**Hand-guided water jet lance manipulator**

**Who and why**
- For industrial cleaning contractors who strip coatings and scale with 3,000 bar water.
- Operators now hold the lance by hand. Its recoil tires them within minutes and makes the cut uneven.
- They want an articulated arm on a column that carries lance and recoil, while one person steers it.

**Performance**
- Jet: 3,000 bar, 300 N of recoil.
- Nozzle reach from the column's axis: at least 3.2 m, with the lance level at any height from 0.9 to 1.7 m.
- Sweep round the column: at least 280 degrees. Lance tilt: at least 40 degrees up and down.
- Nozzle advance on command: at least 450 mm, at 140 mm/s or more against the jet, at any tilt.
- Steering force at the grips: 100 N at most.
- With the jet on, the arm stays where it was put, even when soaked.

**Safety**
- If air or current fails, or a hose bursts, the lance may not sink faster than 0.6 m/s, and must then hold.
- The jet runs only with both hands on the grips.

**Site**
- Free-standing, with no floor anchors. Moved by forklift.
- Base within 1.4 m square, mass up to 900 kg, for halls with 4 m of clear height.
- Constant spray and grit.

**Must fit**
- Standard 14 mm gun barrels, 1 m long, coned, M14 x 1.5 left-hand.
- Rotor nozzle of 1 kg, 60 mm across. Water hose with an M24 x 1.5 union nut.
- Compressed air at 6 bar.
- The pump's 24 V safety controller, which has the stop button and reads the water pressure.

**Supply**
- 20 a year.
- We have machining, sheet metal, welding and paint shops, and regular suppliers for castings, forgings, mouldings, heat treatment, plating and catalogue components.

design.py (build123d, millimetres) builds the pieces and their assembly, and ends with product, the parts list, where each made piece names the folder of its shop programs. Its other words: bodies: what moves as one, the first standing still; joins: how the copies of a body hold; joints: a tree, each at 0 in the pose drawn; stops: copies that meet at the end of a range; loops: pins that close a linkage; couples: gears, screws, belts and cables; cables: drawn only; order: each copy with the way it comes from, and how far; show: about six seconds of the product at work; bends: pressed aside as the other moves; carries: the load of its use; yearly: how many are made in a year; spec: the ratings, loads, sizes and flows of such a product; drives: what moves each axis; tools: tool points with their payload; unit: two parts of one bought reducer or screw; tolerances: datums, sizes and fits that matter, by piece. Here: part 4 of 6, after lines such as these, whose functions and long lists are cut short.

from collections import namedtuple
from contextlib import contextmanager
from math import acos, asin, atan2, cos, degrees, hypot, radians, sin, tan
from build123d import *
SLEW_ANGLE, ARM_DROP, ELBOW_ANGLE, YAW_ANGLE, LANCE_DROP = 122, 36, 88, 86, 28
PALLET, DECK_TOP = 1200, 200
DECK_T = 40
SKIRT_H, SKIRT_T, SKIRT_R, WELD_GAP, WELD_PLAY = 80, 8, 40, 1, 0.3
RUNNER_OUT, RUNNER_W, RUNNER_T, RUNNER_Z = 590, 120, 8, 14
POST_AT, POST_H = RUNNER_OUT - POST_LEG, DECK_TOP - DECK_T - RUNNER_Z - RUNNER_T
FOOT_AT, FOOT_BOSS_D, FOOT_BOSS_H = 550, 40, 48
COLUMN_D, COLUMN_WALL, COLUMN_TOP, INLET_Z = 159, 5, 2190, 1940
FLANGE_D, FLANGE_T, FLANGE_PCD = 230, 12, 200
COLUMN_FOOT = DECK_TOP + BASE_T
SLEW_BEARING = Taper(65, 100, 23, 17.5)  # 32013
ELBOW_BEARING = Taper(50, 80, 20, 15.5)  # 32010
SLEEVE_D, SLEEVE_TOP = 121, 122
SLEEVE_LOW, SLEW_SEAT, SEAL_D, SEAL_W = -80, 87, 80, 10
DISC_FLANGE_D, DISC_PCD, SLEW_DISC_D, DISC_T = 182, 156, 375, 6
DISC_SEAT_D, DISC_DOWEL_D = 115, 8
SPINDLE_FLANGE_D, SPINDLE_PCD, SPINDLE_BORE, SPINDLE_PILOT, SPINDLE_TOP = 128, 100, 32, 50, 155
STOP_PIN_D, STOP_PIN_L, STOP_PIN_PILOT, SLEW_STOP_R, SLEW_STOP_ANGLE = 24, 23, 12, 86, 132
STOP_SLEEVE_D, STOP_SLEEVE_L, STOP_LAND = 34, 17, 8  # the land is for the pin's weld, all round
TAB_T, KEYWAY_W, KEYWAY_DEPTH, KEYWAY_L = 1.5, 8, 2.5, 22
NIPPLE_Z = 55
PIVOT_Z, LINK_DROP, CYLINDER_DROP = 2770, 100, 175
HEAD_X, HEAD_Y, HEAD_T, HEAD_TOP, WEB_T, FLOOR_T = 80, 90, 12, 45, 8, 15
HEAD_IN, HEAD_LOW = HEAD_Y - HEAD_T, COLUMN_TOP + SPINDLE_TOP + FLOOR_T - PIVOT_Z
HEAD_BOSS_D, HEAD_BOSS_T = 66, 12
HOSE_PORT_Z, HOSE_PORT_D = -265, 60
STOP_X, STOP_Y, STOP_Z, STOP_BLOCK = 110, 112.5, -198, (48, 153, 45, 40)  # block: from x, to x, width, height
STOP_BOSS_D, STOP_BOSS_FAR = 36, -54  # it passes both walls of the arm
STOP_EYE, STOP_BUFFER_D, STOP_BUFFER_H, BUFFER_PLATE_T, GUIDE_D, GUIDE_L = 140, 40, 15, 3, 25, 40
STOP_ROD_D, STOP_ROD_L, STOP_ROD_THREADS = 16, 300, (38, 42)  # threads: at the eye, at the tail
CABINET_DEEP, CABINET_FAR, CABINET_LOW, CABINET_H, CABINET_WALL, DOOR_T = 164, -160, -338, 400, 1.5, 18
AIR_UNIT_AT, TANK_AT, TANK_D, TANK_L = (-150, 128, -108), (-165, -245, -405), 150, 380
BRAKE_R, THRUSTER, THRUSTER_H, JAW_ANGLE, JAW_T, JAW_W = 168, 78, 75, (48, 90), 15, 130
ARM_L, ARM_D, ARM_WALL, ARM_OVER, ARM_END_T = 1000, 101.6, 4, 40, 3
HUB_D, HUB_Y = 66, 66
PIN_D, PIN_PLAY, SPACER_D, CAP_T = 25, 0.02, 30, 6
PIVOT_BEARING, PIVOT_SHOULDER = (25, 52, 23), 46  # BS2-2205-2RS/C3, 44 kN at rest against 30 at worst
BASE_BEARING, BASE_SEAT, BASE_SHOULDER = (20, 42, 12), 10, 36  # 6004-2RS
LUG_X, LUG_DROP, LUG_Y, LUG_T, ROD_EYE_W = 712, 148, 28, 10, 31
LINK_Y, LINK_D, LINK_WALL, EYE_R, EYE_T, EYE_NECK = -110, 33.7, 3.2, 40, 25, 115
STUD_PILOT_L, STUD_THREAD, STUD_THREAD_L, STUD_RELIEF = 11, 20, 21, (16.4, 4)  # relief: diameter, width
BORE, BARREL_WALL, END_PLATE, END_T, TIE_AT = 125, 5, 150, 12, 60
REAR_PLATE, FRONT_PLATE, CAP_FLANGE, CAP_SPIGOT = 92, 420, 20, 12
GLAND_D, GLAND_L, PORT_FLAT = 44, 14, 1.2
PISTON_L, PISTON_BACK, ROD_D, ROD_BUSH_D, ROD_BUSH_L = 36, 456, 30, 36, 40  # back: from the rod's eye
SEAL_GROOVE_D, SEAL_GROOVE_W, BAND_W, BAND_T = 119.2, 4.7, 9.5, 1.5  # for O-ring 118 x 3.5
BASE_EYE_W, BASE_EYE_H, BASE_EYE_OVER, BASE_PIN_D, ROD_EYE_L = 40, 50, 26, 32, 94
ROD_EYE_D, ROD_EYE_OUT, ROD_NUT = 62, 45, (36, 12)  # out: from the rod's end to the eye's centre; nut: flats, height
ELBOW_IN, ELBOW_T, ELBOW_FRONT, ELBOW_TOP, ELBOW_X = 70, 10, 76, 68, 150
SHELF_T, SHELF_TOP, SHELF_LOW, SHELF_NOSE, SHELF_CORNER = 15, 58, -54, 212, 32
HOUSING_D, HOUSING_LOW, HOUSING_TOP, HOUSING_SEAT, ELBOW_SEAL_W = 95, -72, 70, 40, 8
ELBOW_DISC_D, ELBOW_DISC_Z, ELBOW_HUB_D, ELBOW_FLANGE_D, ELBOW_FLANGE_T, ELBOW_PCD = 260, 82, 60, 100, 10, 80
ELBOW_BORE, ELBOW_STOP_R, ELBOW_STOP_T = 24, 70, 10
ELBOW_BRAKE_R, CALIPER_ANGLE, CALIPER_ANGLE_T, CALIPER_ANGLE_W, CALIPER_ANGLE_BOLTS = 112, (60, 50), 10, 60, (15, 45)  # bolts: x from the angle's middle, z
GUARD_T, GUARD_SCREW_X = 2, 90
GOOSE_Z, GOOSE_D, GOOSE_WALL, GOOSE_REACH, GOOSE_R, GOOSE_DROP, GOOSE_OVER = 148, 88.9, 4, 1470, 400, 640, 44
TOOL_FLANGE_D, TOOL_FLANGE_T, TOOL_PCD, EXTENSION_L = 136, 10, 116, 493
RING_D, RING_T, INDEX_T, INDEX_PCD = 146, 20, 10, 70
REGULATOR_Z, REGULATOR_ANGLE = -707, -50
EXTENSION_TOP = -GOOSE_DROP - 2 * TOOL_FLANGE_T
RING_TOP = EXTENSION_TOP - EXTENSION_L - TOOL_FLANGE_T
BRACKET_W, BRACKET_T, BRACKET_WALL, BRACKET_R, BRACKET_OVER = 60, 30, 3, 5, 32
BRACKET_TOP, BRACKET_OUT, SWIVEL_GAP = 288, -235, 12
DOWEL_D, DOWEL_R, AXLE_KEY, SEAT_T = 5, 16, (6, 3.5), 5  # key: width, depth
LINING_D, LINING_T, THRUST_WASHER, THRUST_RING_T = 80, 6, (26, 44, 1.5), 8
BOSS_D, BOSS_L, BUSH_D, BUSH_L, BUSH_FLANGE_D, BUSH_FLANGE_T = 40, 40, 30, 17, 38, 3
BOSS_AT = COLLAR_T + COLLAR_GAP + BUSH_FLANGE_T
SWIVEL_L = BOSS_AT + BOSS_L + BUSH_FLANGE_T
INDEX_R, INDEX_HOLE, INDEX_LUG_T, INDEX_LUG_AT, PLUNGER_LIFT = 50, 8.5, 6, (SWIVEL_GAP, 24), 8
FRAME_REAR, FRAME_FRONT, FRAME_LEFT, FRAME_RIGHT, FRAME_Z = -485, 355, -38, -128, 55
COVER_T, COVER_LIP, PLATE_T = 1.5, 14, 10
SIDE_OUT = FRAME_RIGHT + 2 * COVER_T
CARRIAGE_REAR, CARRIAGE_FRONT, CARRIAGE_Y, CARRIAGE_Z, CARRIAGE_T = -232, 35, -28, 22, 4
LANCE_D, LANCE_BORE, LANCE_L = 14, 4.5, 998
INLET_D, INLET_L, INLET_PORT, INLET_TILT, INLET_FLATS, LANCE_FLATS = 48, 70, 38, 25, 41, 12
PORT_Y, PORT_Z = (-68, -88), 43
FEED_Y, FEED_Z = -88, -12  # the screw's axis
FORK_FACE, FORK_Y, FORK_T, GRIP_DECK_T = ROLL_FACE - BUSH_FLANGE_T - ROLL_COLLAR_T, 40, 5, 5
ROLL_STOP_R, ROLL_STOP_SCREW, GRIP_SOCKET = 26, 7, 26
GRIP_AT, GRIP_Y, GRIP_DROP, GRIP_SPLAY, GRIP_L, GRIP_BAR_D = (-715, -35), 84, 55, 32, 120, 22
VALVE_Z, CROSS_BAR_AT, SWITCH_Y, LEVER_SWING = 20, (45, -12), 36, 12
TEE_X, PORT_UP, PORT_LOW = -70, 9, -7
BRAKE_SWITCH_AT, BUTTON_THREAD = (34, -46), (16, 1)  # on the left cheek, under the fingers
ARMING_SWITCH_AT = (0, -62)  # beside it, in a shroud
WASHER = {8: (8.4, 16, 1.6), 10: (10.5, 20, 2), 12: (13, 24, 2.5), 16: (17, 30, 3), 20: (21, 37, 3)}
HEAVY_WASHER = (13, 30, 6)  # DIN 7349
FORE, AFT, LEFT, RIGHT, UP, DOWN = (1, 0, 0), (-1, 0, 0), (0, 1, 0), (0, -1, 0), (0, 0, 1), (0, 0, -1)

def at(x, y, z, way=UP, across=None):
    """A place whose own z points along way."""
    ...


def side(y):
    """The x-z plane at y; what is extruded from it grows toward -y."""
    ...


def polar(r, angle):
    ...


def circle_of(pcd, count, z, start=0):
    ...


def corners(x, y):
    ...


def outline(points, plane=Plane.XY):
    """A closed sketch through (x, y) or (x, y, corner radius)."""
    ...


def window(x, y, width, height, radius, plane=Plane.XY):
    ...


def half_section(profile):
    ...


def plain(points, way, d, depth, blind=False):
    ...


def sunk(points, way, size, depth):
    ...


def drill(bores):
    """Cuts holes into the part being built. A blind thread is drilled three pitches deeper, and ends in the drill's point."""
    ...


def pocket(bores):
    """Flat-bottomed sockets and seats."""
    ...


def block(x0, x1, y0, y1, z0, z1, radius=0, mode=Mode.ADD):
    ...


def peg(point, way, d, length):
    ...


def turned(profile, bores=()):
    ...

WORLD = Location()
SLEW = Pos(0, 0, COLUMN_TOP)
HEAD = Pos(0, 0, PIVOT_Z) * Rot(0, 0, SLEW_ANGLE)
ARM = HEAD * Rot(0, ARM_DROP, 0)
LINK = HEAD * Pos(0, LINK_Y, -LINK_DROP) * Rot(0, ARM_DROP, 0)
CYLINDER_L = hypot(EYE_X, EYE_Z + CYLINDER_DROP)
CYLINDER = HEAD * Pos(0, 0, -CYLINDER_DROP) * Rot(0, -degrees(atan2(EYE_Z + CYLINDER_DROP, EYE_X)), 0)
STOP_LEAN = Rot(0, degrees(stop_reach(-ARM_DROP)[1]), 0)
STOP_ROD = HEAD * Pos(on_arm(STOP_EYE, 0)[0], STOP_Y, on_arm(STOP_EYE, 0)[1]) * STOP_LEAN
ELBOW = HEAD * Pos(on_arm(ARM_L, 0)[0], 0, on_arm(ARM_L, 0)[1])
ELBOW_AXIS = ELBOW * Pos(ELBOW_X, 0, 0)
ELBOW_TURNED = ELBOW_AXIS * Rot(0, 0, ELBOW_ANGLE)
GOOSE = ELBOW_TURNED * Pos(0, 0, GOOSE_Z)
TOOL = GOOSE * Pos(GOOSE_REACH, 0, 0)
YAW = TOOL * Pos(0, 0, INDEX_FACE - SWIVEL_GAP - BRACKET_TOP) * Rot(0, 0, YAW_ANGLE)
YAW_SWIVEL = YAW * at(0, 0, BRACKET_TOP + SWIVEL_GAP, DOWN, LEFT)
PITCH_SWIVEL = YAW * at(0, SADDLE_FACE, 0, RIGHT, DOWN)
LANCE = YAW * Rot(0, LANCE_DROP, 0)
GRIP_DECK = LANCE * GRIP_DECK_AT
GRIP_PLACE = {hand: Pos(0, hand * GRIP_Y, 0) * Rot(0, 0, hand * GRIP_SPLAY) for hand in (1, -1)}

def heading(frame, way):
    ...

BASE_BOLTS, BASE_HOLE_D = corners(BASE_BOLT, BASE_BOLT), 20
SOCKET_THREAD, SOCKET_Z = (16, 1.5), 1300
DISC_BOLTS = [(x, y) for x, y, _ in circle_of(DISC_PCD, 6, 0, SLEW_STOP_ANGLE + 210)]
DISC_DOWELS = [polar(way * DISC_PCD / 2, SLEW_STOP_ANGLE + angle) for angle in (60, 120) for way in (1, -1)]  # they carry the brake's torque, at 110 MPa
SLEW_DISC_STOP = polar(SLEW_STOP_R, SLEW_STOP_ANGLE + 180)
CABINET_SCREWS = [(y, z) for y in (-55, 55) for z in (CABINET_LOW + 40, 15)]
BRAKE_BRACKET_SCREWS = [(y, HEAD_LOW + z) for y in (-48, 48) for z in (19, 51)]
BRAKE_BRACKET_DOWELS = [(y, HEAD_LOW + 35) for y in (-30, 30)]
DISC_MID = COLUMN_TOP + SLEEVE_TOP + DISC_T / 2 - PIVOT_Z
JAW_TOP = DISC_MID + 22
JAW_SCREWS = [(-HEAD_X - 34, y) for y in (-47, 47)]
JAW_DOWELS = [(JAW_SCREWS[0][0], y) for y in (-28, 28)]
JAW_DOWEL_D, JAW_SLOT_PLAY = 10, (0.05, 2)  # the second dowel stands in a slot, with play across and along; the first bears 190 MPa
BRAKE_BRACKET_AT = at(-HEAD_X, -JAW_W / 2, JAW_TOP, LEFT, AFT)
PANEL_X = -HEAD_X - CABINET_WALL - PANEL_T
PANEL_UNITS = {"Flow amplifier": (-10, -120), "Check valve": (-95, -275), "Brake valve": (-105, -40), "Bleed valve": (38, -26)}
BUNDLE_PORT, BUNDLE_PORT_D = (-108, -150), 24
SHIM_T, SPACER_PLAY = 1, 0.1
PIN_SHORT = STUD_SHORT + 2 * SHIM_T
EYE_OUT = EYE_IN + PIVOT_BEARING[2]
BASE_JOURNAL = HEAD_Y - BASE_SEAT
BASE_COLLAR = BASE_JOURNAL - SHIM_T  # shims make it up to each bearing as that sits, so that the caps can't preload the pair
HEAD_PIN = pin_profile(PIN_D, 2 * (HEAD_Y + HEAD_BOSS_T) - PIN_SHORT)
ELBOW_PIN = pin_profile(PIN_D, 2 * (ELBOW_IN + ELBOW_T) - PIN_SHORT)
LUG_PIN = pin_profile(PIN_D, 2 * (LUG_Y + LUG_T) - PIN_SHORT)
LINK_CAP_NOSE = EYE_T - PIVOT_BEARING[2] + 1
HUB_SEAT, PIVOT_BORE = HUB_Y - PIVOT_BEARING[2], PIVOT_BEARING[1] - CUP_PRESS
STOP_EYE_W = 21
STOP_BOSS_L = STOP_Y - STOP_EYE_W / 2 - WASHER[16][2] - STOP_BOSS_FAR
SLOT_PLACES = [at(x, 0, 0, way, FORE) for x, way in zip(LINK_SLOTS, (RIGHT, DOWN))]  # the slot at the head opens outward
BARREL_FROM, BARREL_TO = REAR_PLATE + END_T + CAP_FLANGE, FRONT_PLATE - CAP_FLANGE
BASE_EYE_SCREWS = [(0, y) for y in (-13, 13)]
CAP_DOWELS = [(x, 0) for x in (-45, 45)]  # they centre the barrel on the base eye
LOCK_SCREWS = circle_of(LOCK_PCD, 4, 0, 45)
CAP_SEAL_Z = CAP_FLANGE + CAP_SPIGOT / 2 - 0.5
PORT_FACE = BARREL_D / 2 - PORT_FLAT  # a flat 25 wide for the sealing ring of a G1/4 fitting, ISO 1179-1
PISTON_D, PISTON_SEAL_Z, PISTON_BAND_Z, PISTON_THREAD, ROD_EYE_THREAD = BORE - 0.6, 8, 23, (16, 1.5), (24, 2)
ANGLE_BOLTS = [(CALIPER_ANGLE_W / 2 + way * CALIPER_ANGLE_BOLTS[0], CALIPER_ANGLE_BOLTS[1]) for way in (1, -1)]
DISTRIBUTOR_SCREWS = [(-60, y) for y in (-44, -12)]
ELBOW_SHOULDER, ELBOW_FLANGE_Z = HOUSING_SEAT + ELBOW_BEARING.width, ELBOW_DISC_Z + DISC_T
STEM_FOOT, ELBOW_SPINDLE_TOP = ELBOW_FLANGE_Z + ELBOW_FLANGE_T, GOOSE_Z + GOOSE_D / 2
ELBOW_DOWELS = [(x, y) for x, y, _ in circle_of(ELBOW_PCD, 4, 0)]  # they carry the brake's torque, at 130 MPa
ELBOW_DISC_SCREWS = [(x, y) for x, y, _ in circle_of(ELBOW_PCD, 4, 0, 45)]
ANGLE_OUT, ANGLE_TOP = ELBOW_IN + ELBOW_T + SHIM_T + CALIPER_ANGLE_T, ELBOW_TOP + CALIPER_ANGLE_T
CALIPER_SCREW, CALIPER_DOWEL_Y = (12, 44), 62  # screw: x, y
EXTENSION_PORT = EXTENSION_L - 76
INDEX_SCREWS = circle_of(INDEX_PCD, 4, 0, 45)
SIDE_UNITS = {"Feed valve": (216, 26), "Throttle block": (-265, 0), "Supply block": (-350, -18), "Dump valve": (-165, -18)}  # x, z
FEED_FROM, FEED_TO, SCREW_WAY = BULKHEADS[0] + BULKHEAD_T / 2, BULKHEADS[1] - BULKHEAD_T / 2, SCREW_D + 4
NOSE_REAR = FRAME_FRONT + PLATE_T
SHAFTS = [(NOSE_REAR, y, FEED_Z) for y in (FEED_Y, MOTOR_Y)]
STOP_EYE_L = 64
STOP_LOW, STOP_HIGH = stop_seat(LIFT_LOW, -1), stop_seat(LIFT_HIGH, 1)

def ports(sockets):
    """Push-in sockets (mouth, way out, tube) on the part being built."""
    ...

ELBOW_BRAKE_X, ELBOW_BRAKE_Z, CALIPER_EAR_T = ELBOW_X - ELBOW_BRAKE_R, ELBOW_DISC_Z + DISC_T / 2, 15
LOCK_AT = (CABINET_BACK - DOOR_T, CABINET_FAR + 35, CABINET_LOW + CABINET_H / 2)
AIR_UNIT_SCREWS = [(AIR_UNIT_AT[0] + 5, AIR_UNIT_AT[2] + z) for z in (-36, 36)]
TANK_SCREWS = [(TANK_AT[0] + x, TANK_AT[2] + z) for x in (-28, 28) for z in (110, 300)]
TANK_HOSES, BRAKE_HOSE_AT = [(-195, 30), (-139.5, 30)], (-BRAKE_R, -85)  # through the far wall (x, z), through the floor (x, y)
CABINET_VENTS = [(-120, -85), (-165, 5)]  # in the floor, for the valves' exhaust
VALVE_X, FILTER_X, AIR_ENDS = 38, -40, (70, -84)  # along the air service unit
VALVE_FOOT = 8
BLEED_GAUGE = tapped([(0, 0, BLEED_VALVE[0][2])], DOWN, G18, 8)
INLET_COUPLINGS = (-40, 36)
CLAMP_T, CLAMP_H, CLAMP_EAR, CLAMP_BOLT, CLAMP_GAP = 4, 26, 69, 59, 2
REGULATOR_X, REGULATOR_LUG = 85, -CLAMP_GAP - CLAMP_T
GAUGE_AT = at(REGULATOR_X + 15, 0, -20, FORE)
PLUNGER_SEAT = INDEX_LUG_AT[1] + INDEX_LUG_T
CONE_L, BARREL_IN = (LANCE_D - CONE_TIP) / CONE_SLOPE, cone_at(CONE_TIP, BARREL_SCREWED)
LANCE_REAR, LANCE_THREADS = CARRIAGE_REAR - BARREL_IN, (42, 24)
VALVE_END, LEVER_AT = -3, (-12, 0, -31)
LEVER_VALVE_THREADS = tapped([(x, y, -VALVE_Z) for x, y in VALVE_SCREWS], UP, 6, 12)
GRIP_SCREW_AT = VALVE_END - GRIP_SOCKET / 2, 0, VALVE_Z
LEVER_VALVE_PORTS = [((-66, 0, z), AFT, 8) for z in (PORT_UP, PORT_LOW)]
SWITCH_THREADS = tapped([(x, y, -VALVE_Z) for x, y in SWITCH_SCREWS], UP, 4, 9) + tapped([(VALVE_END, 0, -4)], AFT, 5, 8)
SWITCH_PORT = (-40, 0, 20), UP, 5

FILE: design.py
def make_lever_valve():
    with BuildPart() as valve:
        block(-58, VALVE_END, -19, 19, -VALVE_Z, VALVE_Z, 2)
        for y in (-9, 5.1):
            extrude(outline([(LEVER_AT[0] - 6, -VALVE_Z), (LEVER_AT[0] - 6, LEVER_AT[2] - 6, 5), (LEVER_AT[0] + 6, LEVER_AT[2] - 6, 5), (LEVER_AT[0] + 6, -VALVE_Z)], side(y + 3.9)), 3.9)
        peg((LEVER_AT[0], -9, LEVER_AT[2]), LEFT, 4, 18)
        ports(LEVER_VALVE_PORTS)
        pocket(LEVER_VALVE_THREADS + plain([(VALVE_END, 0, 0)], AFT, GRIP_BAR_D, GRIP_SOCKET))
        drill(sunk([GRIP_SCREW_AT], DOWN, 6, VALVE_Z))
    return valve.part


def make_valve_lever():
    x, _, z = LEVER_AT
    with BuildPart() as lever:
        extrude(outline([(x - 5, z + 5, 3), (x - 5, z - 8, 3), (2, -44, 4), (50, -50), (50, -44), (4, -38, 4), (x + 5, z + 5, 3)], side(5)), 10)
        extrude(window(62, 0, 34, 20, 6, Plane.XY.offset(-52)), 9)
        pocket(plain([(x, -5, z)], LEFT, 4.1, 10))
    return lever.part


GRIP_BORE = 0.96 * GRIP_BAR_D  # it is stretched over its bar


def make_grip():
    with BuildPart() as grip:
        revolve(half_section([(GRIP_BORE, 0), (62, 0, 1), (62, 3), (40, 6), (31, 14), (34, GRIP_L / 2), (31, GRIP_L - 12), (38, GRIP_L - 8), (38, GRIP_L, 2), (GRIP_BORE, GRIP_L)]), Axis.Z)
        with BuildSketch(Plane.XY.offset(22)):
            with PolarLocations(16.6, 12):
                Circle(1.4)
        extrude(amount=GRIP_L - 42, mode=Mode.SUBTRACT)
    return grip.part


def make_rod_switch():
    with BuildPart() as switch:
        block(-55, VALVE_END, -14, 14, -VALVE_Z, 12, 3)
        ports([SWITCH_PORT])
        pocket(SWITCH_THREADS)
    return switch.part


BUTTON_PORT = (0, 0, -22), DOWN, 5


def push_button(head):
    d = BUTTON_THREAD[0]
    with BuildPart() as switch:
        revolve(half_section([(0, -20), (d - 2, -20), (d - 2, -10), (d, -10), (d, 0), *head]), Axis.Z)
        ports([BUTTON_PORT])
    return switch.part


def make_brake_switch():
    """Its mushroom stands out to the left hand's forefinger"""
    return push_button([(20, 0), (20, 12, 1), (12, 12), (12, 16), (24, 16), (24, 21, 2), (0, 21)])


def make_arming_switch():
    """The button lies 4 below the rim of its shroud"""
    return push_button([(26, 0), (26, 10, 1), (22, 10), (22, 3), (14, 3), (14, 6, 1), (0, 6)])


def make_switch_rod():
    return turned([(0, -6), (5, -6), (5, 0), (8, 0), (8, 10), (4, 12), (4, 85, 1), (0, 85)])


# ================================================================ Layout: every copy, in the order of assembly
# Cut edges that are neither tumbled nor chamfered are broken by hand. Screws without a lock nut, and the piston on its rod, are set with threadlocker.
PLACES, BODIES, JOINS, ORDER, STANDARD = {}, {"base": []}, [], [], {}
open_steps = [ORDER]
HERE = (Location(),)


def copies(name, body, frame, places=HERE):
    known = PLACES.setdefault(name, [])
    names = [f"{name}-{len(known) + k + 1}" for k in range(len(places))]
    known += [frame * place for place in places]
    BODIES.setdefault(body, []).extend(names)
    return names


def put(names, frame, way, travel):
    open_steps[-1].append({"put": list(names), "from": heading(frame, way), "travel": travel} if open_steps[-1] else {"put": list(names)})


def fit(name, body, frame, places=HERE, way=None, travel=60, join=None, to=(), singly=False):
    """Places copies, and puts them on: from way, or each along its own z."""
    names, steps = copies(name, body, frame, places), {}
    for copy, place in zip(names, places):
        steps.setdefault((tuple(round(v, 6) + 0 for v in way or heading(place, UP)), singly and copy), []).append(copy)
        JOINS.extend([copy, other, join] for other in to)
    for (direction, _), batch in steps.items():
        put(batch, frame, direction, travel)
    return names


def weld(name, body, frame, places=HERE, way=None, travel=60, to=()):
    return fit(name, body, frame, places, way, travel, "weld", to)


def unit(frame, way, travel, *parts):
    """The parts (name, body, place) of one bought unit, put on together."""
    names = [copies(name, body, frame, [place])[0] for name, body, place in parts]
    put(names, frame, way, travel)
    return names


@contextmanager
def group(name, frame, way, travel):
    """What is built on the bench, and then put on as one."""
    steps = []
    open_steps.append(steps)
    yield
    open_steps.pop()
    open_steps[-1].append({"group": name, "steps": steps})
    if any("put" in step for step in open_steps[-1]):
        put(["@" + name], frame, way, travel)
    else:
        open_steps[-1].append({"put": ["@" + name]})


SCREW_NORM = {"Hex bolt": "ISO4017", "Cap screw": "ISO4762", "Button screw": "ISO7380", "Countersunk screw": "ISO10642"}


def screws(kind, size, length, body, frame, points, way, singly=False):
    name = f"{kind} M{size}x{length}"
    STANDARD[name] = f"{SCREW_NORM[kind]} M{size}x{length}"
    return fit(name, body, frame, [at(*p, way) for p in points], travel=length + 2, singly=singly)


def nuts(size, body, frame, points, way, kind="Nut", travel=20, singly=False):
    STANDARD[f"{kind} M{size}"] = {"Nut": "ISO4032", "Thin nut": "ISO4035", "Nylon nut": "ISO7040"}[kind] + f" M{size}"
    return fit(f"{kind} M{size}", body, frame, [at(*p, way) for p in points], travel=travel, singly=singly)


def washers(size, body, frame, points, way, travel=20, singly=False):
    STANDARD[f"Washer M{size}"] = f"ISO7089 M{size}"
    return fit(f"Washer M{size}", body, frame, [at(*p, way) for p in points], travel=travel, singly=singly)


def end_cap(body, frame, x, y, z, name="Pin cap"):
    """A cap and its screw on the end of a pin that lies along y."""
    way = 1 if y > 0 else -1
    fit(name, body, frame, [at(x, y, z, (0, way, 0))], travel=15)
    screws("Countersunk screw", 8, 20, body, frame, [(x, y + way * CAP_T, z)], (0, way, 0))


def bearing(kind, inner, outer, frame, place, seat, travel=40):
    rings = unit(frame, heading(place, UP), travel, (f"{kind} inner ring", inner, place), (f"{kind} outer ring", outer, place))
    JOINS.append([rings[1], seat, "press"])


def taper(kind, inner, outer, frame, place, seat):
    rings = unit(frame, heading(place, UP), 60, (f"{kind} cone", inner, place), (f"{kind} cup", outer, place))
    JOINS.append([rings[1], seat, "press"])


def dowels(length, body, frame, points, way, seat, d=DISC_DOWEL_D):
    """Pressed in from way, until their far ends lie at the points."""
    fit(f"Dowel {d}x{length}", body, frame, [at(*p, way) for p in points], travel=length + 4, join="press", to=seat)


def shims(body, frame, x, y, z, way, travel):
    """A pack against each inner face of a fork, which lie at y and -y."""
    fit("Pivot shims", body, frame, [at(x, hand * y, z, (0, -hand, 0)) for hand in (1, -1)], way, travel)


def stop_sleeve(body, frame, place, pin):
    return fit("Stop sleeve", body, frame, [place * Pos(0, 0, STOP_PIN_L - STOP_SLEEVE_L)], travel=25, join="press", to=pin)


def caliper(name, body, frame):
    """It comes over the disc's rim, with its pads drawn back."""
    return unit(frame, AFT, 70, (f"{name} caliper", body, Location()), (f"{name} brake pad", f"{name.lower()} top pad", Location()), (f"{name} brake pad", f"{name.lower()} low pad", Rot(180, 0, 0)))


def quarters(place=Location(), start=0):
    return [Rot(0, 0, start + 90 * k) * place for k in range(4)]


# Pallet and column
CONTROL_SOCKET = at(0, COLUMN_D / 2, SOCKET_Z, LEFT)
with group("pallet", WORLD, UP, 0):
    deck = fit("Deck", "base", WORLD, [Pos(0, 0, DECK_TOP - DECK_T)])
    weld("Skirt", "base", WORLD, [Pos(0, 0, DECK_TOP - SKIRT_H)], DOWN, 100, deck)
    weld("Foot boss", "base", WORLD, quarters(Pos(FOOT_AT, FOOT_AT, DECK_TOP - DECK_T - FOOT_BOSS_H)), DOWN, 60, deck)
    posts = weld("Corner post", "base", WORLD, quarters(Pos(POST_AT, -POST_AT, RUNNER_Z + RUNNER_T) * Rot(0, 0, -90)), DOWN, 60, deck)
    middles = weld("Middle post", "base", WORLD, quarters(Pos(0, RUNNER_W / 2 - RUNNER_OUT, RUNNER_Z + RUNNER_T)), DOWN, 60, deck)
    for k, place in enumerate(quarters(Pos(0, 0, RUNNER_Z))):
        weld("Runner", "base", WORLD, [place], DOWN, 30, [posts[k], posts[k - 1], middles[k]])
    for k, foot in enumerate(quarters(Pos(FOOT_AT, FOOT_AT, 0))):
        with group(f"foot {k + 1}", WORLD, DOWN, 160):
            fit("Levelling foot", "base", foot)
            nuts(20, "base", foot, [(0, 0, DECK_TOP - DECK_T - FOOT_BOSS_H - 10)], UP, "Thin nut", 60)
with group("column", WORLD, UP, 60):
    base = fit("Base plate", "base", WORLD, [Pos(0, 0, DECK_TOP)])
    column = weld("Column", "base", WORLD, [Pos(0, 0, COLUMN_FOOT)], UP, 60, base)
    for place in quarters(Pos(0, 0, COLUMN_FOOT), 45):
        weld("Strut", "base", WORLD, [place], heading(place, FORE), 60, base + column)
    weld("Column flange", "base", SLEW, [Pos(0, 0, -FLANGE_T)], UP, 30, column)
    fit("Hose gland", "base", WORLD, [at(0, -COLUMN_D / 2, INLET_Z, RIGHT)], travel=20)
    fit("Control socket", "base", WORLD, [CONTROL_SOCKET], travel=20)
washers(16, "base", WORLD, [(x, y, COLUMN_FOOT) for x, y in BASE_BOLTS], UP)
screws("Hex bolt", 16, 50, "base", WORLD, [(x, y, COLUMN_FOOT + WASHER[16][2]) for x, y in BASE_BOLTS], UP)

# Slew
SLEW_TURNED = SLEW * Rot(0, 0, SLEW_ANGLE)
with group("slew unit", WORLD, UP, 130):
    slew_sleeve = fit("Slew sleeve", "base", SLEW)
    weld("Slew flange", "base", SLEW, HERE, DOWN, 110, slew_sleeve)
    disc_flange = weld("Disc flange", "base", SLEW_TURNED, [Pos(0, 0, SLEEVE_TOP - FLANGE_T)], UP, 30, slew_sleeve)
    slew_stops = weld("Stop pin", "base", SLEW_TURNED, [Pos(*SLEW_DISC_STOP, SLEEVE_TOP)], UP, 15, disc_flange)
    fit("Grease nipple", "base", SLEW, [at(0, SLEEVE_D / 2, NIPPLE_Z, LEFT)], travel=15)
    taper("Slew bearing", "head", "base", SLEW, at(0, 0, SLEW_SEAT), slew_sleeve[0])
    fit("Slew seal", "base", SLEW, [Pos(0, 0, SLEEVE_TOP - SEAL_W)], travel=20, join="press", to=slew_sleeve)
    fit("Slew spindle", "head", SLEW_TURNED, travel=240)
    taper("Slew bearing", "head", "base", SLEW, at(0, 0, SLEEVE_LOW + SLEW_BEARING.width, DOWN), slew_sleeve[0])
    fit("Slew tab washer", "head", SLEW_TURNED, [at(0, 0, SLEEVE_LOW, DOWN)], travel=30)
    fit("Slew lock nut", "head", SLEW_TURNED, [at(0, 0, SLEEVE_LOW - TAB_T, DOWN)], travel=30)
screws("Hex bolt", 12, 45, "base", SLEW, circle_of(FLANGE_PCD, 8, FLANGE_T), UP, singly=True)
washers(12, "base", SLEW, circle_of(FLANGE_PCD, 8, -FLANGE_T), DOWN, 30, singly=True)
nuts(12, "base", SLEW, circle_of(FLANGE_PCD, 8, -FLANGE_T - WASHER[12][2]), DOWN, travel=30, singly=True)
fit("Slew disc", "base", SLEW_TURNED, [Pos(0, 0, SLEEVE_TOP)])
dowels(16, "base", SLEW_TURNED, [(x, y, SLEEVE_TOP + DISC_T - 16.5) for x, y in DISC_DOWELS], UP, disc_flange)
screws("Countersunk screw", 8, 30, "base", SLEW_TURNED, [(x, y, SLEEVE_TOP + DISC_T) for x, y in DISC_BOLTS], UP)
nuts(8, "base", SLEW_TURNED, [(x, y, SLEEVE_TOP - FLANGE_T) for x, y in DISC_BOLTS], DOWN, "Nylon nut", singly=True)

# Head
with group("head", HEAD, UP, 40):
    floor = fit("Head floor", "head", HEAD, [Pos(0, 0, HEAD_LOW - FLOOR_T)])
    near = weld("Head near side", "head", HEAD, [at(0, HEAD_IN, 0, LEFT, AFT)], UP, 40, floor)
    far = weld("Head far side", "head", HEAD, [at(0, -HEAD_IN, 0, RIGHT)], UP, 40, floor)
    weld("Head back", "head", HEAD, [at(-HEAD_X, 0, 0, FORE)], AFT, 30, floor + near + far)
    weld("Head front", "head", HEAD, [at(HEAD_X - WEB_T, 0, 0, FORE)], FORE, 30, floor + near + far)
    weld("Head boss", "head", HEAD, [at(0, HEAD_Y, 0, LEFT)], to=near)
    weld("Head boss", "head", HEAD, [at(0, -HEAD_Y, 0, RIGHT)], to=far)
    weld("Stop block", "head", HEAD, HERE, LEFT, 30, near)
    HEAD_STOP = at(*polar(SLEW_STOP_R, SLEW_STOP_ANGLE), HEAD_LOW - FLOOR_T, DOWN)
    slew_stops += stop_sleeve("head", HEAD, HEAD_STOP, weld("Stop pin", "head", HEAD, [HEAD_STOP], DOWN, 15, floor))
screws("Cap screw", 12, 30, "head", HEAD, circle_of(SPINDLE_PCD, 6, HEAD_LOW), UP)
fit("Stop guide", "stop guide", HEAD, [Pos(STOP_X, HEAD_Y, STOP_Z) * STOP_LEAN * at(0, 0, 0, LEFT)], RIGHT, 45)
fit("Link stud", "head", HEAD, [at(0, -HEAD_Y, -LINK_DROP, RIGHT)], travel=45)
washers(STUD_THREAD, "head", HEAD, [(0, -HEAD_IN, -LINK_DROP)], LEFT, 30)
nuts(STUD_THREAD, "head", HEAD, [(0, WASHER[STUD_THREAD][2] - HEAD_IN, -LINK_DROP)], LEFT, travel=30)

# Slew brake: springs close it, air opens it. It is built on the bench, where an anvil backs each dowel.
SLEW_BRAKE = HEAD * Pos(-BRAKE_R, 0, DISC_MID)
with group("slew brake", HEAD, AFT, 70):
    brake_bracket = fit("Brake bracket", "head", HEAD, [BRAKE_BRACKET_AT])
    dowels(16, "head", HEAD, [(WEB_T - 0.5 - HEAD_X, y, z) for y, z in BRAKE_BRACKET_DOWELS], AFT, brake_bracket)
    screws("Hex bolt", 12, 40, "head", HEAD, [(-HEAD_X - JAW_T, y, z) for y, z in BRAKE_BRACKET_SCREWS], AFT)
    with group("slew caliper", HEAD, DOWN, 120):
        slew_caliper, slew_pad, _ = caliper("Slew", "head", SLEW_BRAKE)
        dowels(24, "head", HEAD, [(x, y, JAW_TOP - 12) for x, y in JAW_DOWELS], UP, [slew_caliper], JAW_DOWEL_D)
    screws("Cap screw", 12, 30, "head", HEAD, [(x, y, JAW_TOP + JAW_T) for x, y in JAW_SCREWS], UP)
nuts(12, "head", HEAD, [(WEB_T - HEAD_X, y, z) for y, z in BRAKE_BRACKET_SCREWS], FORE)

# Balance cylinder
REAR_CAP_AT, FRONT_CAP_AT = at(REAR_PLATE + END_T, 0, 0, FORE), at(FRONT_PLATE, 0, 0, AFT, RIGHT)
PISTON_AT = at(CYLINDER_L - PISTON_BACK, 0, 0, FORE)
TIE_L, TIES = 370, corners(TIE_AT, TIE_AT)
BLOCKING_AT, LOCK_FRAME = at(REAR_PLATE + END_T + CAP_FLANGE / 2, 0, -PORT_FACE, DOWN, RIGHT), CYLINDER * at(FRONT_PLATE + END_T, 0, 0, FORE)


def opened(name, body, frame, place, to=()):
    ring = copies(name, body, frame, [place])
    open_steps[-1].append({"put": ring, "in_place": "opened"})
    JOINS.extend([*ring, grooved_piece, "press"] for grooved_piece in to)


with group("balance cylinder", CYLINDER, FORE, 200):
    fit("Base eye", "cylinder", CYLINDER)
    rear_plate = fit("Cylinder rear plate", "cylinder", CYLINDER, [at(REAR_PLATE, 0, 0, FORE)], travel=20)
    screws("Countersunk screw", 10, 30, "cylinder", CYLINDER, [(REAR_PLATE + END_T, y, z) for y, z in BASE_EYE_SCREWS], FORE)
    dowels(16, "cylinder", CYLINDER * REAR_CAP_AT, [(x, y, -8) for x, y in CAP_DOWELS], UP, rear_plate)
    with group("rear cap", CYLINDER, FORE, 20):
        rear_cap = fit("Cylinder rear cap", "cylinder", CYLINDER, [REAR_CAP_AT])
        opened("Cap seal", "cylinder", CYLINDER, REAR_CAP_AT * Pos(0, 0, CAP_SEAL_Z), rear_cap)
    fit("Cylinder barrel", "cylinder", CYLINDER, [at(BARREL_FROM, 0, 0, FORE)], travel=30)
    with group("piston", CYLINDER, FORE, 270):
        piston = fit("Piston", "piston", CYLINDER, [PISTON_AT])
        fit("Piston rod", "piston", CYLINDER, [PISTON_AT * Pos(0, 0, PISTON_L)], travel=30)
        opened("Piston seal", "piston", CYLINDER, PISTON_AT * Pos(0, 0, PISTON_SEAL_Z), piston)
        opened("Guide band", "piston", CYLINDER, PISTON_AT * Pos(0, 0, PISTON_BAND_Z - BAND_W / 2))
    with group("front cap", CYLINDER, FORE, 180):
        gland = fit("Cylinder front cap", "cylinder", CYLINDER, [FRONT_CAP_AT])
        fit("Rod bush", "cylinder", CYLINDER, [at(FRONT_PLATE + GLAND_L - ROD_BUSH_L, 0, 0, FORE)], travel=50, join="press", to=gland)
        opened("Cap seal", "cylinder", CYLINDER, FRONT_CAP_AT * Pos(0, 0, CAP_SEAL_Z), gland)
    with group("rod lock", CYLINDER, FORE, 160):
        fit("Cylinder front plate", "cylinder", LOCK_FRAME, [Pos(0, 0, -END_T)])
        rod_lock = fit("Rod lock", "cylinder", LOCK_FRAME, travel=20)
        screws("Countersunk screw", 5, 25, "cylinder", LOCK_FRAME * Pos(0, 0, -END_T), LOCK_SCREWS, DOWN)
    fit("Tie rod", "cylinder", CYLINDER, [at((REAR_PLATE + FRONT_PLATE + END_T + TIE_L) / 2, y, z, FORE) for y, z in TIES], travel=TIE_L)
    nuts(10, "cylinder", CYLINDER, [(REAR_PLATE, y, z) for y, z in TIES], AFT)
    nuts(10, "cylinder", CYLINDER, [(FRONT_PLATE + END_T, y, z) for y, z in TIES], FORE)
    fit("Rod boot", "cylinder", LOCK_FRAME, travel=100, join="press", to=rod_lock)
    with group("rod eye", CYLINDER, FORE, 60):
        fit("Cylinder rod eye", "piston", CYLINDER, [Pos(CYLINDER_L, 0, 0) * Rot(0, 90, 0)])
        fit("Rod nut", "piston", CYLINDER, [at(CYLINDER_L - ROD_EYE_OUT, 0, 0, FORE)], AFT, 65)
    fit("Blocking valve", "cylinder", CYLINDER, [BLOCKING_AT], travel=15)
    fit("Vent silencer", "cylinder", CYLINDER, [at(FRONT_PLATE - CAP_FLANGE / 2, 0, -PORT_FACE, DOWN, AFT)], travel=15)
fit("Base pin", "cylinder", CYLINDER, [at(0, 0, 0, LEFT)], travel=190)
for way, wall in ((1, near), (-1, far)):
    fit("Base shims", "cylinder", CYLINDER, [at(0, way * BASE_COLLAR, 0, (0, way, 0))], travel=20)
    bearing("Base bearing", "cylinder", "head", CYLINDER, at(0, way * BASE_JOURNAL, 0, (0, way, 0)), wall[0])
    end_cap("cylinder", CYLINDER, 0, way * (BASE_JOURNAL + BASE_BEARING[2]), 0, "Base cap")
screws("Hex bolt", 8, 12, "cylinder", CYLINDER, [(0, 0, (BASE_PIN_D - PIN_PLAY) / 2 + 12)], UP)  # its tip holds the eye in the middle of the pin


# Stop rod. Parked without air, the arm puts 7.4 kN on the upper buffer: 7 MPa between its steel plates, which squeeze it by 1 mm.
def stop_buffer(place, travel):
    """Gives the plate that meets the block."""
    face, ring, _ = unit(STOP_ROD, DOWN, travel, ("Buffer plate", "stop rod", place), ("Stop buffer", "stop rod", place * Pos(0, 0, BUFFER_PLATE_T)),
                         ("Buffer plate", "stop rod", place * Pos(0, 0, STOP_BUFFER_H - BUFFER_PLATE_T)))
    JOINS.append([ring, "Stop rod-1", "press"])
    return [face]


STOP_ROD_TOP = 26 - STOP_EYE_L
with group("stop rod", STOP_ROD, UP, 260):
    fit("Stop rod", "stop rod", STOP_ROD, [Pos(0, 0, STOP_ROD_TOP)])
    lift_stops = stop_buffer(at(0, 0, -STOP_LOW), STOP_ROD_L)
    nuts(16, "stop rod", STOP_ROD, [(0, 0, STOP_BUFFER_H - STOP_LOW)], UP, "Thin nut", 45)
    fit("Stop rod eye", "stop rod", STOP_ROD, travel=40)

# Main arm
with group("arm", ARM, UP, 200):
    arm = fit("Arm tube", "arm", ARM)
    hubs = weld("Arm hub", "arm", ARM, [at(x, 0, 0, LEFT) for x in (0, ARM_L)], LEFT, 140, arm)
    weld("Arm end", "arm", ARM, [at(-ARM_OVER, 0, 0, AFT), at(ARM_L + ARM_OVER, 0, 0, FORE)], to=arm)
    weld("Arm lug", "arm", ARM, [at(0, y, 0, RIGHT) for y in (LUG_Y + LUG_T, -LUG_Y)], DOWN, 30, arm)
    weld("Stop boss", "arm", ARM, [at(STOP_EYE, STOP_BOSS_FAR, 0, LEFT)], LEFT, 130, arm)
    for x, hub, pinned in zip((0, ARM_L), hubs, ("head", "elbow")):
        bearing("Pivot bearing", pinned, "arm", ARM, at(x, -HUB_SEAT, 0, RIGHT), hub)
        fit("Hub spacer", pinned, ARM, [at(x, -HUB_SEAT, 0, LEFT)], travel=130)
        bearing("Pivot bearing", pinned, "arm", ARM, at(x, HUB_SEAT, 0, LEFT), hub)
fit("Head spacer", "head", HEAD, [at(0, way * HUB_Y, 0, (0, way, 0)) for way in (1, -1)], UP, 80)
shims("head", HEAD, 0, HEAD_IN, 0, UP, 80)
fit("Head pin", "head", HEAD, [at(0, -HEAD_PIN[-1][1] / 2, 0, LEFT)], travel=210)
fit("Lug spacer", "arm", ARM, [at(LUG_X, way * ROD_EYE_W / 2, -LUG_DROP, (0, way, 0)) for way in (1, -1)], FORE, 60)
shims("arm", ARM, LUG_X, LUG_Y, -LUG_DROP, FORE, 60)
fit("Lug pin", "arm", ARM, [at(LUG_X, -LUG_PIN[-1][1] / 2, -LUG_DROP, LEFT)], travel=90)
for way in (1, -1):
    end_cap("head", HEAD, 0, way * (HEAD_Y + HEAD_BOSS_T), 0)
    end_cap("arm", ARM, LUG_X, way * (LUG_Y + LUG_T), -LUG_DROP)
fit("Washer M16", "arm", ARM, [at(STOP_EYE, STOP_BOSS_FAR + STOP_BOSS_L, 0, LEFT)], FORE, 50)
screws("Hex bolt", 16, 45, "arm", ARM, [(STOP_EYE, STOP_Y + STOP_EYE_W / 2, 0)], LEFT)  # it clamps the rod end's ball, which is drawn as one with its eye
lift_stops += stop_buffer(at(0, 0, -STOP_HIGH, DOWN), 60)
nuts(16, "stop rod", STOP_ROD, [(0, 0, -STOP_HIGH - STOP_BUFFER_H)], DOWN, "Nylon nut", 40)

# Elbow
DISTRIBUTOR_AT = ELBOW_AXIS * at(DISTRIBUTOR_SCREWS[0][0], (DISTRIBUTOR_SCREWS[0][1] + DISTRIBUTOR_SCREWS[1][1]) / 2, SHELF_LOW, DOWN, LEFT)
with group("elbow", ELBOW, FORE, 130):
    housing = fit("Elbow housing", "elbow", ELBOW_AXIS)
    shelves = weld("Top shelf", "elbow", ELBOW_AXIS, [Pos(0, 0, SHELF_TOP - SHELF_T)], UP, 40, housing)
    shelves += weld("Low shelf", "elbow", ELBOW_AXIS, [Pos(0, 0, SHELF_LOW)], DOWN, 50, housing)
    web = weld("Elbow web", "elbow", ELBOW, [at(ELBOW_FRONT - WEB_T, 0, 0, FORE)], AFT, 30, shelves)
    for y, way in ((ELBOW_IN + ELBOW_T, LEFT), (-ELBOW_IN, RIGHT)):
        weld("Elbow side", "elbow", ELBOW, [at(0, y, 0, RIGHT)], way, 30, web + shelves[:1])
    ELBOW_STOP_AT = Pos(-ELBOW_STOP_R, 0, SHELF_TOP)
    elbow_stop = stop_sleeve("elbow", ELBOW_AXIS, ELBOW_STOP_AT, weld("Stop pin", "elbow", ELBOW_AXIS, [ELBOW_STOP_AT], UP, 15, shelves[:1]))
    taper("Elbow bearing", "gooseneck", "elbow", ELBOW_AXIS, at(0, 0, HOUSING_SEAT), housing[0])
    fit("Elbow seal", "elbow", ELBOW_AXIS, [Pos(0, 0, HOUSING_TOP - ELBOW_SEAL_W)], travel=20, join="press", to=housing)
fit("Elbow spacer", "elbow", ELBOW, [at(0, way * HUB_Y, 0, (0, way, 0)) for way in (1, -1)], UP, 90)
shims("elbow", ELBOW, 0, ELBOW_IN, 0, UP, 90)
fit("Elbow pin", "elbow", ELBOW, [at(0, -ELBOW_PIN[-1][1] / 2, 0, LEFT)], travel=170)
fit("Distance tube", "elbow", ELBOW, [at(0, SHIM_T - ELBOW_IN, -LINK_DROP, LEFT)], DOWN, 60)
shims("elbow", ELBOW, 0, ELBOW_IN, -LINK_DROP, DOWN, 60)
fit("Link pin", "elbow", ELBOW, [at(0, PIN_SHORT / 2 - EYE_OUT, -LINK_DROP, LEFT)], travel=210)
fit("Link spacer", "elbow", ELBOW, [at(0, -ELBOW_IN - ELBOW_T, -LINK_DROP, RIGHT)])
with group("link", LINK, RIGHT, 50):
    link = fit("Link tube", "link", LINK)
    for x, way, pinned in ((0, FORE, "head"), (ARM_L, AFT, "elbow")):
        plug = weld("Link plug", "link", LINK, [at(x + way[0] * EYE_NECK, 0, 0, way)], (-way[0], 0, 0), 30, link)
        eye = weld("Link eye", "link", LINK, [at(x, -EYE_T / 2, 0, LEFT, way)], (-way[0], 0, 0), 30, plug)
        bearing("Pivot bearing", pinned, "link", LINK, at(x, EYE_T / 2 - PIVOT_BEARING[2], 0, LEFT), eye[0])
    for place in SLOT_PLACES:
        opened("Slot liner", "link", LINK, place, link)
    opened("Link clip", "link", LINK, Location())
    JOINS.append(["Link clip-1", *link, "tie"])
for body, frame in (("head", HEAD), ("elbow", ELBOW)):
    end_cap(body, frame, 0, -EYE_OUT - LINK_CAP_NOSE, -LINK_DROP, "Link cap")
for y, z in ((ELBOW_IN + ELBOW_T, 0), (-ELBOW_IN - ELBOW_T, 0), (ELBOW_IN + ELBOW_T, -LINK_DROP)):
    end_cap("elbow", ELBOW, 0, y, z)
for way, place in ((1, at(0, ANGLE_OUT, ANGLE_TOP, FORE, RIGHT)), (-1, at(CALIPER_ANGLE_W, -ANGLE_OUT, ANGLE_TOP, AFT, LEFT))):
    fit("Caliper bracket", "elbow", ELBOW, [place], UP, 60)
    fit("Caliper shims", "elbow", ELBOW, [at(x, way * (ELBOW_IN + ELBOW_T), z, (0, way, 0)) for x, z in ANGLE_BOLTS], AFT, CALIPER_ANGLE_W)
    screws("Hex bolt", 10, 20, "elbow", ELBOW, [(x, way * ANGLE_OUT, z) for x, z in ANGLE_BOLTS], (0, way, 0))

# Gooseneck; the elbow's caliper comes down with it, closed on its disc
ELBOW_BRAKE = ELBOW * Pos(ELBOW_BRAKE_X, 0, ELBOW_BRAKE_Z)
with group("gooseneck", GOOSE, UP, 200):
    neck = fit("Gooseneck", "gooseneck", GOOSE)
    goose_boss = weld("Gooseneck boss", "gooseneck", ELBOW_TURNED, [Pos(0, 0, STEM_FOOT) * Rot(0, 0, 90)], DOWN, 110, neck)
    weld("Gooseneck end", "gooseneck", GOOSE, [at(-GOOSE_OVER, 0, 0, AFT)], to=neck)
    weld("Gooseneck flange", "gooseneck", TOOL, [Pos(0, 0, -GOOSE_DROP - TOOL_FLANGE_T)], DOWN, 30, neck)
    with group("elbow spindle", ELBOW_TURNED, DOWN, 110):  # flange, disc and stop are screwed, reamed and dowelled together while both sides are open
        spindle = fit("Elbow spindle", "gooseneck", ELBOW_TURNED, join="press", to=goose_boss)
        fit("Elbow disc", "gooseneck", ELBOW_TURNED, [Pos(0, 0, ELBOW_DISC_Z)], DOWN, 190)
        elbow_stop += fit("Elbow stop", "gooseneck", ELBOW_TURNED, [Pos(0, 0, ELBOW_DISC_Z - ELBOW_STOP_T)], DOWN, 190)
        screws("Countersunk screw", 8, 25, "gooseneck", ELBOW_TURNED, [(x, y, ELBOW_DISC_Z - ELBOW_STOP_T) for x, y in ELBOW_DISC_SCREWS], DOWN)
        dowels(24, "gooseneck", ELBOW_TURNED, [(x, y, ELBOW_FLANGE_Z + ELBOW_FLANGE_T - 1) for x, y in ELBOW_DOWELS], DOWN, spindle)
        fit("Stem key", "gooseneck", ELBOW_TURNED, HERE, LEFT, 15)
    elbow_caliper, elbow_pad, _ = caliper("Elbow", "elbow", ELBOW_BRAKE)
taper("Elbow bearing", "gooseneck", "elbow", ELBOW_AXIS, at(0, 0, HOUSING_LOW + ELBOW_BEARING.width, DOWN), housing[0])
SHIELD_T = 0.5  # it keeps the spray out of the lower bearing
for name, below in (("Elbow shield", 0), ("Elbow tab washer", SHIELD_T), ("Elbow lock nut", SHIELD_T + TAB_T)):
    fit(name, "gooseneck", ELBOW_TURNED, [at(0, 0, HOUSING_LOW - below, DOWN)], travel=30)
dowels(24, "elbow", ELBOW, [(CALIPER_SCREW[0], way * CALIPER_DOWEL_Y, ELBOW_TOP + 0.5) for way in (1, -1)], UP, [elbow_caliper])
screws("Cap screw", 10, 25, "elbow", ELBOW, [(CALIPER_SCREW[0], way * CALIPER_SCREW[1], ANGLE_TOP + CALIPER_EAR_T) for way in (1, -1)], UP)
fit("Line distributor", "elbow", DISTRIBUTOR_AT)
screws("Cap screw", 5, 16, "elbow", DISTRIBUTOR_AT, [(x, 0, VALVE_FOOT) for x in (-16, 16)], UP)
fit("Elbow guard", "elbow", ELBOW_AXIS, HERE, FORE, 160)
for way in (1, -1):
    washers(8, "elbow", ELBOW, [(GUARD_SCREW_X, way * (ELBOW_IN + GUARD_T), SHELF_LOW + SHELF_T / 2)], (0, way, 0))
    screws("Hex bolt", 8, 12, "elbow", ELBOW, [(GUARD_SCREW_X, way * (ELBOW_IN + GUARD_T + WASHER[8][2]), SHELF_LOW + SHELF_T / 2)], (0, way, 0))

# Cabinet, tank and air service unit
AIR_UNIT, TANK = HEAD * Pos(*AIR_UNIT_AT), HEAD * Pos(*TANK_AT)
AIR_IN, AIR_OUT = AIR_UNIT * at(AIR_ENDS[0], 0, 0, FORE, DOWN), AIR_UNIT * at(AIR_ENDS[1], 0, 0, AFT, DOWN)
ON_PANEL = {name: HEAD * at(PANEL_X, y, z, AFT) for name, (y, z) in PANEL_UNITS.items()}
with group("cabinet", HEAD, AFT, 60):
    cabinet = fit("Cabinet", "head", HEAD)
    fit("Tank grommet", "head", HEAD, [at(x, CABINET_FAR, z, RIGHT) for x, z in TANK_HOSES], travel=15, join="press", to=cabinet)
    fit("Floor grommet", "head", HEAD, [at(*BRAKE_HOSE_AT, CABINET_LOW, DOWN)], travel=15, join="press", to=cabinet)
    fit("Vent plug", "head", HEAD, [at(x, y, CABINET_LOW, DOWN) for x, y in CABINET_VENTS], travel=15, join="press", to=cabinet)
    air_unit = unit(AIR_UNIT, LEFT, 30, ("Air service unit", "head", Location()), ("Shut-off knob", "head", Pos(VALVE_X, 0, 32)), ("Regulator knob", "head", Pos(FILTER_X, 0, 48)),
         ("Filter bowl", "head", Pos(FILTER_X, 0, -27)), ("Bowl drain", "head", Pos(FILTER_X, 0, -133)))
    JOINS.extend([knob, air_unit[0], "press"] for knob in air_unit[1:3])
    screws("Hex bolt", 6, 8, "head", HEAD, [(x, HEAD_Y - CABINET_WALL, z) for x, z in AIR_UNIT_SCREWS], RIGHT)
    fit("Large elbow", "head", WORLD, [AIR_IN, AIR_OUT], travel=15)
    unit(TANK, RIGHT, 30, ("Air tank", "head", Location()), ("Tank drain", "head", Pos(0, 0, -14)))
    screws("Hex bolt", 6, 10, "head", HEAD, [(x, CABINET_FAR + CABINET_WALL, z) for x, z in TANK_SCREWS], LEFT)
panel = fit("Valve panel", "head", HEAD, [at(PANEL_X, 0, 0, FORE)], AFT, 200)
fit("Panel grommet", "head", HEAD, [at(PANEL_X, *BUNDLE_PORT, AFT)], join="press", to=panel)
fit("Port grommet", "head", HEAD, [at(PANEL_X, 0, HOSE_PORT_Z, AFT)], join="press", to=panel)
washers(8, "head", HEAD, [(PANEL_X, y, z) for y, z in CABINET_SCREWS], AFT)
screws("Hex bolt", 8, 20, "head", HEAD, [(PANEL_X - WASHER[8][2], y, z) for y, z in CABINET_SCREWS], AFT)
for name, frame in ON_PANEL.items():
    fit(name, "head", frame, travel=200)
    screws("Cap screw", 5, 14, "head", frame, [(x, 0, VALVE_FOOT) for x in (-22, 22)], UP)
fit("Gauge", "head", ON_PANEL["Bleed valve"], [Pos(BLEED_GAUGE[0].at)], travel=15)
JOINS.append([*unit(HEAD, UP, 30, ("Cabinet door", "door", Location()), ("Door lock", "door", at(*LOCK_AT, AFT))), "press"])  # a quarter-turn lock, drawn without its cam
fit("Rating plate", "door", HEAD, HERE, AFT, 15, "glue", ["Cabinet door-1"])
AIR_INLET, INLET_HOSE_END = Pos(42, -104, INLET_Z - 228) * Rot(0, -25, 0), (INLET_COUPLINGS[1], 0, 100)
unit(AIR_INLET, RIGHT, 40, ("Air inlet manifold", "air inlet", Location()), *[("Inlet coupling", "air inlet", Pos(x, 0, 12)) for x in INLET_COUPLINGS],
     ("Hose plug", "air inlet", Pos(INLET_COUPLINGS[1], 0, 48)), ("Inlet nipple", "air inlet", at(-55, 0, 0, AFT)))

# Extension and pilot regulator
REGULATOR = TOOL * Pos(0, 0, REGULATOR_Z) * Rot(0, 0, REGULATOR_ANGLE)
EXTENSION = TOOL * Pos(0, 0, EXTENSION_TOP - EXTENSION_L) * Rot(0, 0, REGULATOR_ANGLE - 90)
with group("extension", TOOL, DOWN, 40):
    tube = fit("Extension tube", "gooseneck", EXTENSION)
    weld("Extension flange", "gooseneck", TOOL, [Pos(0, 0, EXTENSION_TOP), at(0, 0, RING_TOP + TOOL_FLANGE_T, DOWN)], to=tube)
    fit("Grommet", "gooseneck", EXTENSION, [at(GOOSE_D / 2, 0, EXTENSION_PORT, FORE)], join="press", to=tube)
screws("Hex bolt", 8, 30, "gooseneck", TOOL, circle_of(TOOL_PCD, 6, -GOOSE_DROP), UP, singly=True)
nuts(8, "gooseneck", TOOL, circle_of(TOOL_PCD, 6, EXTENSION_TOP), DOWN, travel=14, singly=True)
fit("Tool ring", "gooseneck", TOOL, [Pos(0, 0, RING_TOP - RING_T)], DOWN, 30)
screws("Cap screw", 8, 25, "gooseneck", TOOL, circle_of(TOOL_PCD, 6, RING_TOP + TOOL_FLANGE_T), UP, singly=True)
fit("Pipe clamp half", "gooseneck", REGULATOR, HERE, LEFT, 60, "clamp", tube)
fit("Pipe clamp half", "gooseneck", REGULATOR, [Rot(0, 0, 180)], RIGHT, 60, "clamp", tube)
fit("Pilot regulator", "gooseneck", REGULATOR, HERE, FORE)
fit("Gauge", "gooseneck", REGULATOR, [GAUGE_AT], travel=15)
screws("Hex bolt", 8, 25, "gooseneck", REGULATOR, [(x, -REGULATOR_LUG, 0) for x in (-CLAMP_BOLT, CLAMP_BOLT)], LEFT)
nuts(8, "gooseneck", REGULATOR, [(-CLAMP_BOLT, REGULATOR_LUG, 0), (CLAMP_BOLT, REGULATOR_LUG - 3, 0)], RIGHT)


# Yaw and pitch: the two swivels share their pieces
def axle(body, frame, thickness, bolt):
    stub = fit("Swivel axle", body, frame, travel=20)
    fit("Dowel", body, frame, [Pos(DOWEL_R, 0, -4)], travel=15, join="press", to=stub)
    fit("Heavy washer", body, frame, [at(0, 0, -thickness, DOWN)], travel=20)
    screws("Hex bolt", 12, bolt, body, frame, [(0, 0, -thickness - HEAVY_WASHER[2])], DOWN)


with group("yaw axle", YAW_SWIVEL, UP, 40):
    fit("Index plate", "gooseneck", YAW_SWIVEL, [at(0, 0, 0, DOWN)])
    axle("gooseneck", YAW_SWIVEL, INDEX_T, 30)
screws("Countersunk screw", 8, 25, "gooseneck", YAW_SWIVEL, INDEX_SCREWS, UP)
fit("Thrust washer", "bracket", YAW_SWIVEL, [Pos(0, 0, BOSS_AT - BUSH_FLANGE_T - THRUST_WASHER[2])], travel=90)
SWIVELS = {"yaw": (YAW_SWIVEL, 0), "pitch": (PITCH_SWIVEL, -90)}
with group("bracket", YAW_SWIVEL, UP, 100):
    tubes = fit("Bracket arm", "bracket", YAW, [at(0, 0, BRACKET_TOP, UP, LEFT)])
    tubes += weld("Bracket leg", "bracket", YAW, [at(0, BRACKET_OUT, 0, RIGHT, DOWN)], DOWN, 60, tubes)
    bosses, bushes = [], []
    for (frame, _), tube_name in zip(SWIVELS.values(), tubes):
        bosses += weld("Swivel boss", "bracket", frame, [Pos(0, 0, BOSS_AT)], to=[tube_name])
        end = weld("Bracket end", "bracket", frame, [at(BRACKET_OVER, 0, SWIVEL_GAP + BRACKET_T / 2, FORE)], to=[tube_name])
        weld("Index lug", "bracket", frame, [Pos(0, 0, z) for z in INDEX_LUG_AT], FORE, 30, end)
    for (name, (frame, lever)), boss in zip(SWIVELS.items(), bosses):
        bush, flange = ("Friction bush", LINING_T) if name == "pitch" else ("Swivel bush", BOSS_AT - BUSH_FLANGE_T)
        bushes += fit(bush, "bracket", frame, [at(0, 0, flange)], DOWN, 30, "press", [boss])
        fit("Swivel bush", "bracket", frame, [at(0, 0, SWIVEL_L, DOWN)], UP, 30, "press", [boss])
        seat = Pos(INDEX_R, 0, PLUNGER_SEAT) * Rot(0, 0, lever)
        unit(frame, UP, 40, ("Index plunger", "bracket", seat), ("Index pin", f"{name} pin", seat))
fit("Thrust ring", "gooseneck", YAW_SWIVEL, [Pos(0, 0, SWIVEL_L)], travel=45)
nuts(20, "gooseneck", YAW_SWIVEL, [(0, 0, SWIVEL_L + THRUST_RING_T)], UP, "Nylon nut", 40)

# Lance module
ON_SIDE = {name: LANCE * at(x, SIDE_OUT, z, RIGHT) for name, (x, z) in SIDE_UNITS.items()}
FRONT_ELBOWS = [LANCE * at(NOSE_REAR, y, PORT_Z, FORE, (0, *polar(1, angle))) for y, angle in zip(PORT_Y, (138, 165))]
REAR_ELBOWS = [LANCE * at(FRAME_REAR - PLATE_T, y, PORT_Z, AFT, (0, *polar(1, angle))) for y, angle in zip(PORT_Y, (115, 180))]
REAR_INLETS, FRONT_INLETS = ([LANCE * at(x, y, PORT_Z, way) for y in PORT_Y] for x, way in ((FRAME_REAR, FORE), (FRAME_FRONT, AFT)))
FEED_SCREW, FEED_MOTOR = (LANCE * at(*shaft, FORE) for shaft in SHAFTS)
BUFFER_TUBES = [at(FEED_FROM, FEED_Y, FEED_Z, FORE), at(FEED_TO, FEED_Y, FEED_Z, AFT, RIGHT)]
INLET = LANCE * at(CARRIAGE_REAR, 0, 0, AFT, (0, *polar(1, -INLET_TILT)))
INLET_SIDE = INLET * at(INLET_D / 2, 0, INLET_PORT, FORE)
NOZZLE = LANCE * at(LANCE_REAR + LANCE_L - BARREL_IN, 0, 0, FORE)
GRIPS = {hand: GRIP_DECK * place for hand, place in GRIP_PLACE.items()}
HANDS = {1: "right", -1: "left"}
AIR_TEE = GRIP_DECK * Pos(TEE_X, 0, -VALVE_Z)
BRAKE_SWITCH, ARMING_SWITCH = (GRIP_DECK * at(x, -FORK_Y, z, RIGHT) for x, z in (BRAKE_SWITCH_AT, ARMING_SWITCH_AT))
